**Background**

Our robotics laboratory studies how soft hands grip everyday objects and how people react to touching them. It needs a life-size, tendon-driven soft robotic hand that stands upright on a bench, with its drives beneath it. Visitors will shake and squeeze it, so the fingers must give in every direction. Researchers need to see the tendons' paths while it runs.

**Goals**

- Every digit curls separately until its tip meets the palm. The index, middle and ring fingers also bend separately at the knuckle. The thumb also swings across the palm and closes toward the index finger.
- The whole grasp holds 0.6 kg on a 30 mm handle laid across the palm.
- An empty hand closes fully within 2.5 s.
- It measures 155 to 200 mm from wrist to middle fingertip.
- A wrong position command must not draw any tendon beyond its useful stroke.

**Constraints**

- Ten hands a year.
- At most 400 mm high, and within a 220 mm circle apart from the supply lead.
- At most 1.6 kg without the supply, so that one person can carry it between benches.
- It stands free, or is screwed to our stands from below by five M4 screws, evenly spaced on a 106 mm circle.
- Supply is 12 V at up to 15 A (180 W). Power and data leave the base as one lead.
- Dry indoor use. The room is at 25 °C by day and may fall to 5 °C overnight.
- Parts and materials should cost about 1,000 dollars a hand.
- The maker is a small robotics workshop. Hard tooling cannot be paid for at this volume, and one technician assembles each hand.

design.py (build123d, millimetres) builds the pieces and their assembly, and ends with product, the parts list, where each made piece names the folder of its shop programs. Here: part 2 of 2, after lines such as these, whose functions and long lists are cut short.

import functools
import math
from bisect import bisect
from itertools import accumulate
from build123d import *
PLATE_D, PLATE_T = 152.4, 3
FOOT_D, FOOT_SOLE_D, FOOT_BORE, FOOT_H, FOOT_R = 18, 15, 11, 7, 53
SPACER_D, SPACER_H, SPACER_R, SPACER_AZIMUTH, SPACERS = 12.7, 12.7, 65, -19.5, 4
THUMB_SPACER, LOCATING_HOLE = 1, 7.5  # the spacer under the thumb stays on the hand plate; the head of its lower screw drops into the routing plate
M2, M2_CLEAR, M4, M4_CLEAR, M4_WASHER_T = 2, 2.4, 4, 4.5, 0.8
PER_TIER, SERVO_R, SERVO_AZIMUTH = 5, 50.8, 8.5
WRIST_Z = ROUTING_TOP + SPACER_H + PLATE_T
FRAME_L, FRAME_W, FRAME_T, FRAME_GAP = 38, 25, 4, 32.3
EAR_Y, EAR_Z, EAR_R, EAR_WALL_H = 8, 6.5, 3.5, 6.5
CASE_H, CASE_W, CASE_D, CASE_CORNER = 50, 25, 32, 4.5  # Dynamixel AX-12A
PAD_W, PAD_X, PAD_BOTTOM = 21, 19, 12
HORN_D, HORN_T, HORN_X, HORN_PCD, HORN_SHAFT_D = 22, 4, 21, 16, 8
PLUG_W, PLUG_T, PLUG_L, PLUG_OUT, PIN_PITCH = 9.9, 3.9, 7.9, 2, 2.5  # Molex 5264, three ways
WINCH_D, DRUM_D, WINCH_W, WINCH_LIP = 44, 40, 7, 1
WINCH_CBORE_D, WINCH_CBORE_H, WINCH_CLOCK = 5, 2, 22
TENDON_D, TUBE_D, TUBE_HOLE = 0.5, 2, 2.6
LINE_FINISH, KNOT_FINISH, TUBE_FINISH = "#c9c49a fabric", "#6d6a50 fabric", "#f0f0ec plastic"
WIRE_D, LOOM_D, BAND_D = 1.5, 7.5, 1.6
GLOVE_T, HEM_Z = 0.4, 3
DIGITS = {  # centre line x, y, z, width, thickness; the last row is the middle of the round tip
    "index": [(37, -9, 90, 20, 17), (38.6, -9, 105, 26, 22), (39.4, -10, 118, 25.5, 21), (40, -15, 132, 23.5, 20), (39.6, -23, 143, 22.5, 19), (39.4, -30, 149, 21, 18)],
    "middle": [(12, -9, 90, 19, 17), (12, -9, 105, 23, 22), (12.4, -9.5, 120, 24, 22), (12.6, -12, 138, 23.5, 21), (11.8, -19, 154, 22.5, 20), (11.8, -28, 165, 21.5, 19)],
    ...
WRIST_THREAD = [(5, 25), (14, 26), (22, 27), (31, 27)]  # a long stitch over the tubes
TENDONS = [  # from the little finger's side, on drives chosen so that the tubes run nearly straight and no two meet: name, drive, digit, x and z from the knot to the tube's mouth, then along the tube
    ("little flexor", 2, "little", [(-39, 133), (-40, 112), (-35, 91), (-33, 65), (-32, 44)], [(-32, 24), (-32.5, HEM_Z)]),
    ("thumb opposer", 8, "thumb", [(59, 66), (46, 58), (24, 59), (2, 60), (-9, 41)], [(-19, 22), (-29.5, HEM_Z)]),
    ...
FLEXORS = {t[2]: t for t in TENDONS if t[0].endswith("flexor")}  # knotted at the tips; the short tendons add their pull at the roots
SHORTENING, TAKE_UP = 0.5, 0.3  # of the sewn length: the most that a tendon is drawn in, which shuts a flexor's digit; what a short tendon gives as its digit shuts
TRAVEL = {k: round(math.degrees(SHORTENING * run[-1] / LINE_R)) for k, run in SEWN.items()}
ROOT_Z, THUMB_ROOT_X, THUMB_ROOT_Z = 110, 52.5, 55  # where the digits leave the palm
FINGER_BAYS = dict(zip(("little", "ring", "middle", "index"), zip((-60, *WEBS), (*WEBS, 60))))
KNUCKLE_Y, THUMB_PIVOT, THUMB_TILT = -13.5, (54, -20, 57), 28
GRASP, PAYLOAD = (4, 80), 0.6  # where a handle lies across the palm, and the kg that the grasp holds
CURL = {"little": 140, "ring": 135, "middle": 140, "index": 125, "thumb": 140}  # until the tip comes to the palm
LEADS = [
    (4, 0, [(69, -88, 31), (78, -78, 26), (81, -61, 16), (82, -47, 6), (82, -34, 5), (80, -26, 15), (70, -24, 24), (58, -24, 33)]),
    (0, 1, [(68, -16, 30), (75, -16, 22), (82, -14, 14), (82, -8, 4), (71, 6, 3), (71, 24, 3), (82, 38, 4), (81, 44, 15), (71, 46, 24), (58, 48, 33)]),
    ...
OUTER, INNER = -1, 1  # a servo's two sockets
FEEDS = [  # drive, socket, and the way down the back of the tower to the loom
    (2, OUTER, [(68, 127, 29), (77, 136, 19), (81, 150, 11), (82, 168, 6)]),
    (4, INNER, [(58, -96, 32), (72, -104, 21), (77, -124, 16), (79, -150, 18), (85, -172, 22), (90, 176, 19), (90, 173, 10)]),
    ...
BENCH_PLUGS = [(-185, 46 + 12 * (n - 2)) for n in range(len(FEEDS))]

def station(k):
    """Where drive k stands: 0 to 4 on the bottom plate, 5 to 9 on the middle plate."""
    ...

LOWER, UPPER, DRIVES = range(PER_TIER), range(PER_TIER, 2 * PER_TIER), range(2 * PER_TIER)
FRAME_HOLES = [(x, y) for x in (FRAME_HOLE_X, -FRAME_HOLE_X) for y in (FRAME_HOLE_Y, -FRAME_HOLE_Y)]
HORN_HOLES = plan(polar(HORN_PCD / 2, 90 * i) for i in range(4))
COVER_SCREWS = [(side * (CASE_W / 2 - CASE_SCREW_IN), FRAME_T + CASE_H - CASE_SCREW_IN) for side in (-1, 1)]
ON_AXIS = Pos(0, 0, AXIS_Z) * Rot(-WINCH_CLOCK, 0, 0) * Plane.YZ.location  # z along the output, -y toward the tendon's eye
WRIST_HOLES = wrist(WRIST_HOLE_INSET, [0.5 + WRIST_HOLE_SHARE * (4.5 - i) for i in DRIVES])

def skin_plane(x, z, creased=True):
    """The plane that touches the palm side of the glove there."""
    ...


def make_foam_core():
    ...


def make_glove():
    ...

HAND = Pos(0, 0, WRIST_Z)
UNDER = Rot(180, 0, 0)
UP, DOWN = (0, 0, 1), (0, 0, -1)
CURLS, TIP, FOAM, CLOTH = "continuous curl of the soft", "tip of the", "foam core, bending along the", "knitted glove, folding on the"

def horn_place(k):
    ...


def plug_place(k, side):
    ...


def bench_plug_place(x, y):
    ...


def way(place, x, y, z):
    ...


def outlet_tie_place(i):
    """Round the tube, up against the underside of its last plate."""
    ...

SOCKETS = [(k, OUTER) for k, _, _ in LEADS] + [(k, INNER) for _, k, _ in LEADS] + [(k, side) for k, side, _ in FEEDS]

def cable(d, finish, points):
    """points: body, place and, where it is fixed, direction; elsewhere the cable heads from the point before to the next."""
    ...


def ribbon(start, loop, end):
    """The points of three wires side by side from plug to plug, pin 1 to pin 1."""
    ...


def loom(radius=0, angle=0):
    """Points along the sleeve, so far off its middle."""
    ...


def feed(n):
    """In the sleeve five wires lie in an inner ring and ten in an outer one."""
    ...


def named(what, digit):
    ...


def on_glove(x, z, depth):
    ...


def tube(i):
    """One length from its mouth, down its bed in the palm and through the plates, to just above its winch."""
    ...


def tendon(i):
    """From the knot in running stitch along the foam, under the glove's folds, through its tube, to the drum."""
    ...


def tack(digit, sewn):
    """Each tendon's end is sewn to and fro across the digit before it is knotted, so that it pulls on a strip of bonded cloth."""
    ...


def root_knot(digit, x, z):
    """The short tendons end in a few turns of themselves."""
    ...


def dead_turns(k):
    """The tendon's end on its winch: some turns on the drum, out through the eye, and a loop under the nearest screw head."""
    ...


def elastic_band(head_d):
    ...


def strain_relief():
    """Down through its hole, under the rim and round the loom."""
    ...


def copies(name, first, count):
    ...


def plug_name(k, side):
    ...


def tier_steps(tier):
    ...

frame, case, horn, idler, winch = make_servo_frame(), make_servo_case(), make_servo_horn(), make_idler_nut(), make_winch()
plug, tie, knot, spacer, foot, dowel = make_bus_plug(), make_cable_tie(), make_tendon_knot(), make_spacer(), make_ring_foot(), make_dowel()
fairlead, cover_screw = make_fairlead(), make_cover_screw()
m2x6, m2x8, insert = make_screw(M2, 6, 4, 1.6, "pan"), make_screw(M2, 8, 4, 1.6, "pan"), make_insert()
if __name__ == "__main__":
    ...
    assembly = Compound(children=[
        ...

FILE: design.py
        *[station(k) * frame for k in DRIVES],  # Servo frame
        *[station(k) * Pos(x, y, 0) * UNDER * insert for k in DRIVES for x, y in FRAME_HOLES],  # Frame insert
        *[station(k) * Pos(x, y, -PLATE_T) * UNDER * m2x6 for k in DRIVES for x, y in FRAME_HOLES],  # Frame screw
        *[station(k) * case for k in DRIVES],  # Servo case
        *[horn_place(k) * horn for k in DRIVES],  # Servo horn
        *[station(k) * ON_AXIS * Pos(0, 0, -PAD_X) * idler for k in DRIVES],  # Servo idler nut
        *[station(k) * Pos(CASE_D / 2, y, z) * Plane.YZ.location * cover_screw for k in DRIVES for y, z in COVER_SCREWS],  # Servo cover screw
        *[station(k) * Pos(side * FRAME_L / 2, y, EAR_Z) * Rot(0, side * 90, 0) * m2x6 for k in DRIVES for side in (1, -1) for y in (-EAR_Y, EAR_Y)],  # Ear screw
        *[horn_place(k) * winch for k in DRIVES],  # Winch
        *[horn_place(k) * Pos(x, y, WINCH_W - WINCH_CBORE_H) * m2x8 for k in DRIVES for x, y in HORN_HOLES],  # Winch screw
        *[place * plug for place in [plug_place(*s) for s in SOCKETS] + [bench_plug_place(*at) for at in BENCH_PLUGS]],  # Bus plug
        *[place * tie for place in [HAND * Plane(p, out, UP).location for p, out in WRIST_HOLES] + [outlet_tie_place(i) for i in DRIVES]],  # Cable tie
        HAND * make_foam_core(),  # Foam core-1
        HAND * make_glove(),  # Glove-1
        *[HAND * skin_plane(*FLEXORS[digit][3][0]).location * knot for digit in DIGITS],  # Tendon knot
    ])

    SERVO = "Dynamixel AX-12A bus servo, 12 V, 254:1, 1.5 N m, with potentiometer and driver"
    knots = dict(zip(DIGITS, copies("Tendon knot", 0, len(DIGITS))))
    boxes = {f: [[x0, -70, ROOT_Z], [x1, 30, 200]] for f, (x0, x1) in FINGER_BAYS.items()} | {"thumb": [[THUMB_ROOT_X, -70, THUMB_ROOT_Z], [100, 30, 98]]}
    roots = {f: {"at": [DIGITS[f][1][0], KNUCKLE_Y, WRIST_Z + ROOT_Z], "axis": [1, 0, 0]} for f in FINGER_BAYS}
    roots["thumb"] = {"at": Vector(THUMB_PIVOT) + HAND.position, "axis": [math.sin(math.radians(THUMB_TILT)), 0, -math.cos(math.radians(THUMB_TILT))]}
    thumb_side = lambda name: f"{name}-{THUMB_SPACER + 1}"
    other_three = lambda name: [copy for copy in copies(name, 0, SPACERS) if copy != thumb_side(name)]
    bend = lambda **degrees: {f"winch {FLEXORS[digit][1] + 1}": round(TRAVEL[FLEXORS[digit][1]] * turn / CURL[digit]) for digit, turn in degrees.items()}
    opened = bend(**dict.fromkeys(DIGITS, 0))

    product = {
        "name": "Tendon-driven soft foam robot hand",
        "yearly": 10,
        "pieces": {
            # The core is one casting of flexible polyurethane, 160 kg/m3, poured in two hardnesses that knit as they rise: 3 MPa in the wrist and palm, 0.2 MPa where it curls
            "Foam core": {"folder": "foam_core", "material": "foam", "finish": "#e6dfb8 foam"},
            "Glove": {"folder": "glove", "material": "fabric", "finish": "#e9e6d6 fabric"},
            # The plates are cast sheet, annealed after cutting
            "Bottom plate": {"folder": "bottom_plate", "material": "acrylic", "finish": "clear"},
            "Middle plate": {"folder": "middle_plate", "material": "acrylic", "finish": "clear"},
            "Routing plate": {"folder": "routing_plate", "material": "acrylic", "finish": "clear"},
            "Hand plate": {"folder": "hand_plate", "material": "acrylic", "finish": "clear"},
            "Lower column": {"folder": "lower_column", "material": "acetal (POM)", "finish": "#cfd0d4 plastic"},
            "Upper column": {"folder": "upper_column", "material": "acetal (POM)", "finish": "#cfd0d4 plastic"},
            "Hub": {"folder": "hub", "material": "aluminium 6061-T6", "finish": "#3a3a3c aluminium"},
            "Wrist prop": {"folder": "wrist_prop", "material": "acrylic", "finish": "clear"},
            "Fairlead": {"folder": "fairlead", "material": "resin", "finish": "clear"},
            "Spacer": {"folder": "spacer", "material": "aluminium 6061-T6", "finish": "aluminium"},
            "Ring foot": {"folder": "ring_foot", "material": "aluminium 6061-T6", "finish": "aluminium"},
            "Servo frame": {"folder": "servo_frame", "material": "PETG", "finish": "#9a9ea3 plastic"},
            "Winch": {"folder": "winch", "material": "PETG", "finish": "#858a94 plastic"},
            # The threads of case and horn are the servo's own captive steel nuts
            "Servo case": {"bought": SERVO, "material": "plastic", "finish": "black plastic", "grams": 51,
                           "threads": [{"male": False, "d": M2, "pitch": 0.4, "from": [side * CASE_D / 2, y, EAR_Z], "to": [side * (CASE_D / 2 - 5), y, EAR_Z]} for side in (1, -1) for y in (-EAR_Y, EAR_Y)]},
            "Servo horn": {"bought": SERVO, "material": "plastic", "finish": "black plastic", "grams": 3.1,
                           "threads": [{"male": False, "d": M2, "pitch": 0.4, "from": [x, y, 0], "to": [x, y, -HORN_T]} for x, y in HORN_HOLES]},
            "Servo idler nut": {"bought": SERVO, "material": "brass", "finish": "brass", "grams": 0.5},
            "Servo cover screw": {"bought": SERVO, "material": "steel", "finish": "zinc steel", "grams": 0.1},
            "Bus plug": {"bought": "Molex 5264 three-way plug of a ready-made bus lead, 3 A", "material": "nylon", "finish": "#e6dcc0 plastic", "grams": 0.4},
            "Cable tie": {"bought": "nylon cable tie 2.5 mm", "material": "nylon", "finish": "white plastic", "grams": 0.1},
            "Tendon knot": {"bought": "PTFE-coated braided fishing line 0.5 mm, knotted", "material": "fabric", "finish": KNOT_FINISH, "grams": 0.01},
            "Dowel": {"bought": "ISO2338 3x12"},
            "Column washer": {"bought": "large washer 8.4 x 24 x 2, ISO 7093", "material": "steel", "finish": "zinc steel", "grams": 6.2},
            "Base screw": {"bought": "ISO7380 M8x20"},
            "Column screw": {"bought": "ISO4762 M8x100", "finish": "blackened steel"},
            "Disc spring": {"bought": "disc spring 18 x 8.2 x 0.8, free height 1.3, DIN 2093", "material": "spring steel", "finish": "blackened steel", "grams": 1.3},
            "Spacer screw": {"bought": "ISO4762 M4x8"},
            "Locating screw": {"bought": "ISO4762 M4x6"},
            "Hand plate washer": {"bought": "ISO7089 M4"},
            "Hand plate screw": {"bought": "ISO4762 M4x10", "finish": "blackened steel"},
            "Frame insert": {"bought": "INSERT M2x4"},
            "Frame screw": {"bought": "ISO7045 M2x6"},
            "Ear screw": {"bought": "ISO7045 M2x6"},
            "Winch screw": {"bought": "ISO7045 M2x8"},  # with a nylon locking patch
        },
        "bodies": {
            "tower": [],
            **{f"winch {k + 1}": [f"Servo horn-{k + 1}", f"Winch-{k + 1}", *copies("Winch screw", 4 * k, 4)] for k in DRIVES},
            **{named(TIP, digit): [knots[digit]] for digit in DIGITS},
        },
        "joins": [
            ["Foam core-1", "Hand plate-1", "glue"],
            ["Glove-1", "Foam core-1", "glue"],
            *[[name, "Bottom plate-1", "glue"] for name in copies("Ring foot", 0, PER_TIER)],
            ["Fairlead-1", "Hand plate-1", "glue"], ["Fairlead-2", "Routing plate-1", "glue"],
            ["Dowel-1", "Lower column-1", "press"], ["Dowel-2", "Lower column-1", "press"], ["Dowel-3", "Upper column-1", "press"],
            *[[name, f"Servo frame-{k + 1}", "press"] for k in DRIVES for name in copies("Frame insert", 4 * k, 4)],  # knurled, and melted in with an iron
            *[[f"Bus plug-{n + 1}", f"Servo case-{k + 1}", "press"] for n, (k, _) in enumerate(SOCKETS)],  # a friction latch that a hand pulls out
        ],
        "joints": [
            # A servo turns 300 degrees, 106 mm of line; a tendon can give only half its sewn length, 29 to 59 mm. Each is tied just taut with its servo that far from the end of its travel,
            # so that no command, even to a servo that has lost its settings, winds in more. The rest of the 300 degrees only pays out slack.
            *[{"name": f"winch {k + 1}", "type": "hinge", "on": "tower", "moves": f"winch {k + 1}", "at": horn_place(k).position, "axis": way(station(k), -1, 0, 0), "range": [0, TRAVEL[k]]} for k in DRIVES],
            *[{"name": named(CURLS, digit), "type": "hinge", "on": "tower", "moves": named(TIP, digit), **roots[digit], "range": [0, CURL[digit]], "flexes": named(FOAM, digit)} for digit in DIGITS],
        ],
        # The servo gives 1.5 N m at stall and 59 rpm at 12 V; 0.3 N m is lasting. Its torque limit is on at all times, moving or standing: Max Torque, which it keeps in its EEPROM and loads
        # at power-up, is 273 of 1023. That is 0.4 N m, 20 N on the tendon, and 94 degrees a second; the host reads it back before it enables a drive, and lowers it to 0.3 N m in a held grasp.
        # The pull returns through the frame: foam, hand plate, wrist prop, columns, deck, servo frame. A tube bears only the line's drag, 2 N (5 N over the fairleads) or 2 MPa at most.
        # At the limit one drive loads its deck to 12 MPa at the frame's holes, and all ten load the top plates to 13 MPa on their uncut faces; a held grasp gives 9 and 10 MPa.
        "drives": [{"joint": f"winch {k + 1}", "by": [f"Servo case-{k + 1}", f"Servo horn-{k + 1}"], "rated": 0.3, "peak": 1.5, "speed": 354} for k in DRIVES],
        "limbs": [{"name": named(what, digit), "of": of, "box": boxes[digit], **roots[digit], "range": [0, CURL[digit]]} for digit in DIGITS for what, of in ((FOAM, "Foam core-1"), (CLOTH, "Glove-1"))],
        # At each flexor's knot the line is tied fast in the cloth, and the cloth is glued to the foam: that point of all three moves as one.
        "loops": [{"between": [named(a, digit), named(b, digit)], "type": "ball", "at": on_glove(*FLEXORS[digit][3][0], depth)} for digit in DIGITS for a, b, depth in ((CLOTH, TIP, 0), (FOAM, CLOTH, GLOVE_T))],
        "couples": [
            # A flexor shuts its digit in its whole stroke: about 45 mm of a long finger's go into 240 degrees of curl, 11 mm off the finger's middle, and the rest into squeezing the foam.
            *[{"follows": named(CURLS, digit), "drive": f"winch {k + 1}", "ratio": CURL[digit] / TRAVEL[k], "cable": True} for _, k, digit, _, _ in FLEXORS.values()],
            *[{"follows": f"winch {k + 1}", "drive": named(CURLS, digit), "ratio": TAKE_UP / SHORTENING * TRAVEL[k] / CURL[digit], "cable": True} for name, k, digit, _, _ in TENDONS if name != FLEXORS[digit][0]],
        ],
        # The rated load is that of the whole grasp: a 30 mm handle across the palm, which the fingers and the soft knuckles wrap, drawn by all seven of their tendons; each digit is given a fifth of it.
        # At 0.3 N m, 13 to 14.5 N come out of each tube, and the stitches and the curl take up to two fifths of that. Index to little finger then press with 3.5, 4.3, 3.5 and 1.1 N,
        # and the palm and the ball of the thumb push back with 12.5 N. At a friction of 0.4 the handle stays in up to 9 N, and the rated 5.9 N tip the palm by 4 degrees.
        # A tennis ball is too large to be wrapped, and is held to about 4 N, at the 0.7 of cloth on felt.
        "tools": [
            {"on": "Glove-1", "at": on_glove(*GRASP, 0), "payload_kg": PAYLOAD},
            *[{"on": knots[digit], "at": on_glove(*FLEXORS[digit][3][0], 0), "payload_kg": PAYLOAD / len(DIGITS)} for digit in DIGITS],
        ],
        # Supply: one 12 V rail of 15 A from a bench supply and bus hub, which stand apart with the computer, the fuses and the latching stop switch that cuts the rail.
        # Five feeds of ground, 12 V and TTL data, each fused at 3 A, serve two servos apiece: 2 x 1.5 A at stall in a 3 A plug and 22 AWG wire, 0.6 A in a held grasp.
        # They go to drives 5 (and 1), 3 (and 2), 9 (and 10), 7 (and 6), 8 (and 4). The leads from 1 to 2 and from 10 to 6 pass only ground and data: their 12 V contacts are left out.
        # Each servo holds its own bridge, controller and potentiometer.
        # Each of the ten PTFE tubes, 2 x 1, is unbroken from the palm to its winch. A cable tie on the hand plate and another under its last plate keep it from sliding either way.
        "cables": [
            *[cable(TUBE_D, TUBE_FINISH, tube(i)) for i in DRIVES],
            *[cable(WIRE_D, "black plastic", wire) for a, b, loop in LEADS for wire in ribbon(plug_place(a, OUTER), loop, plug_place(b, INNER))],
            *[cable(WIRE_D, "black plastic", wire) for n in range(len(FEEDS)) for wire in feed(n)],
            cable(LOOM_D, "black fabric", loom()),
            strain_relief(),
            elastic_band(7),
            *[dead_turns(k) for k in DRIVES],
            *[tendon(i) for i in DRIVES],
            *[tack(digit, sewn) for _, _, digit, sewn, _ in TENDONS],
            *[root_knot(digit, *sewn[0]) for name, _, digit, sewn, _ in TENDONS if name != FLEXORS[digit][0]],
            cable(TENDON_D, LINE_FINISH, [("tower", on_glove(x, z, -TENDON_D)) for x, z in WRIST_THREAD]),
        ],
        # The tubes, 200 mm too long and each with a tie as its foot, are laid into their beds before the glove goes on, and drop through the hand plate as the core is glued to it.
        # With the hand propped above the tower they are fed through their holes one at a time, and are drawn on by their tails as it is lowered; then each is tied under its last plate and cut off.
        # Each tendon, sewn and knotted beforehand, is pulled down from its tube's mouth with a wire threader and tied just taut on its winch. The loom is tied to the rim last.
        "order": [
            {"put": ["Bottom plate-1"]},
            {"put": copies("Ring foot", 0, PER_TIER), "from": DOWN, "travel": 15},
            *tier_steps(LOWER),
            {"group": "lower column", "steps": [{"put": ["Lower column-1"]}, {"put": ["Dowel-1"], "from": DOWN, "travel": 15}, {"put": ["Dowel-2"], "from": UP, "travel": 15}]},
            {"put": ["@lower column"], "from": UP, "travel": 80},
            {"put": ["Column washer-1"], "from": DOWN, "travel": 10},
            {"put": ["Base screw-1"], "from": DOWN, "travel": 25},
            {"group": "upper tier", "steps": [{"put": ["Middle plate-1"]}, *tier_steps(UPPER)]},
            {"put": ["@upper tier"], "from": UP, "travel": 30},
            {"group": "upper column", "steps": [{"put": ["Upper column-1"]}, {"put": ["Dowel-3"], "from": UP, "travel": 15}]},
            {"put": ["@upper column"], "from": UP, "travel": 80},
            {"group": "routing deck", "steps": [
                {"put": ["Routing plate-1"]},
                {"put": ["Fairlead-2"], "from": UP, "travel": 10},
                {"put": other_three("Spacer"), "from": UP, "travel": 15},
                {"put": copies("Spacer screw", 0, SPACERS - 1), "from": DOWN, "travel": 15}]},
            {"put": ["@routing deck"], "from": UP, "travel": 30},
            {"put": ["Hub-1"], "from": UP, "travel": 20},
            {"put": ["Disc spring-1"], "from": UP, "travel": 20},
            {"put": ["Column screw-1"], "from": UP, "travel": 110},  # a little over a quarter turn past touching the spring
            {"put": ["Wrist prop-1"], "from": UP, "travel": 20},
            {"group": "gloved core", "steps": [
                {"put": ["Foam core-1"]},
                {"put": copies("Cable tie", 0, len(DRIVES)), "in_place": "tied"},
                {"put": ["Glove-1"], "from": UP, "travel": 180},
                {"put": list(knots.values()), "in_place": "tied"}]},
            {"group": "hand", "steps": [
                {"put": ["Hand plate-1"]},
                {"put": ["Fairlead-1"], "from": DOWN, "travel": 10},
                {"put": [thumb_side("Spacer")], "from": DOWN, "travel": 15},
                {"put": [thumb_side("Hand plate washer")], "from": UP, "travel": 10},
                {"put": [thumb_side("Hand plate screw")], "from": UP, "travel": 15},
                {"put": ["Locating screw-1"], "from": DOWN, "travel": 15},
                {"put": ["@gloved core"], "from": UP, "travel": 30}]},
            {"put": ["@hand"], "from": UP, "travel": 40},
            {"put": other_three("Hand plate washer"), "from": UP, "travel": 10},
            {"put": other_three("Hand plate screw"), "from": UP, "travel": 15},
            {"put": copies("Cable tie", len(DRIVES), len(DRIVES)), "in_place": "tied"},
            *[{"put": [plug_name(k, side)], "path": [way(station(k), -PLUG_L - 0.4, 0, 0), way(station(k), 0, -50, 0)]} for k, side in SOCKETS if side == OUTER],
            {"put": copies("Bus plug", len(SOCKETS), len(FEEDS)), "from": UP, "travel": 10},
        ],
        "show": [
            {"move": bend(index=90, thumb=77), "seconds": 1.4},  # a pinch
            {"move": opened, "seconds": 1.1},
            {"move": bend(little=110, ring=105, middle=105, index=85), "seconds": 1.7},  # a power grasp
            {"move": bend(thumb=98), "seconds": 0.9},
            {"move": opened, "seconds": 1.4},
        ],
        "spec": {"grams": 1300, "volts": 12, "watts": 180, "mates": [["Bottom plate-1", f"PCD {2 * FOOT_R}"], *[[name, f"M{M4}"] for name in copies("Ring foot", 0, PER_TIER)]]},
    }
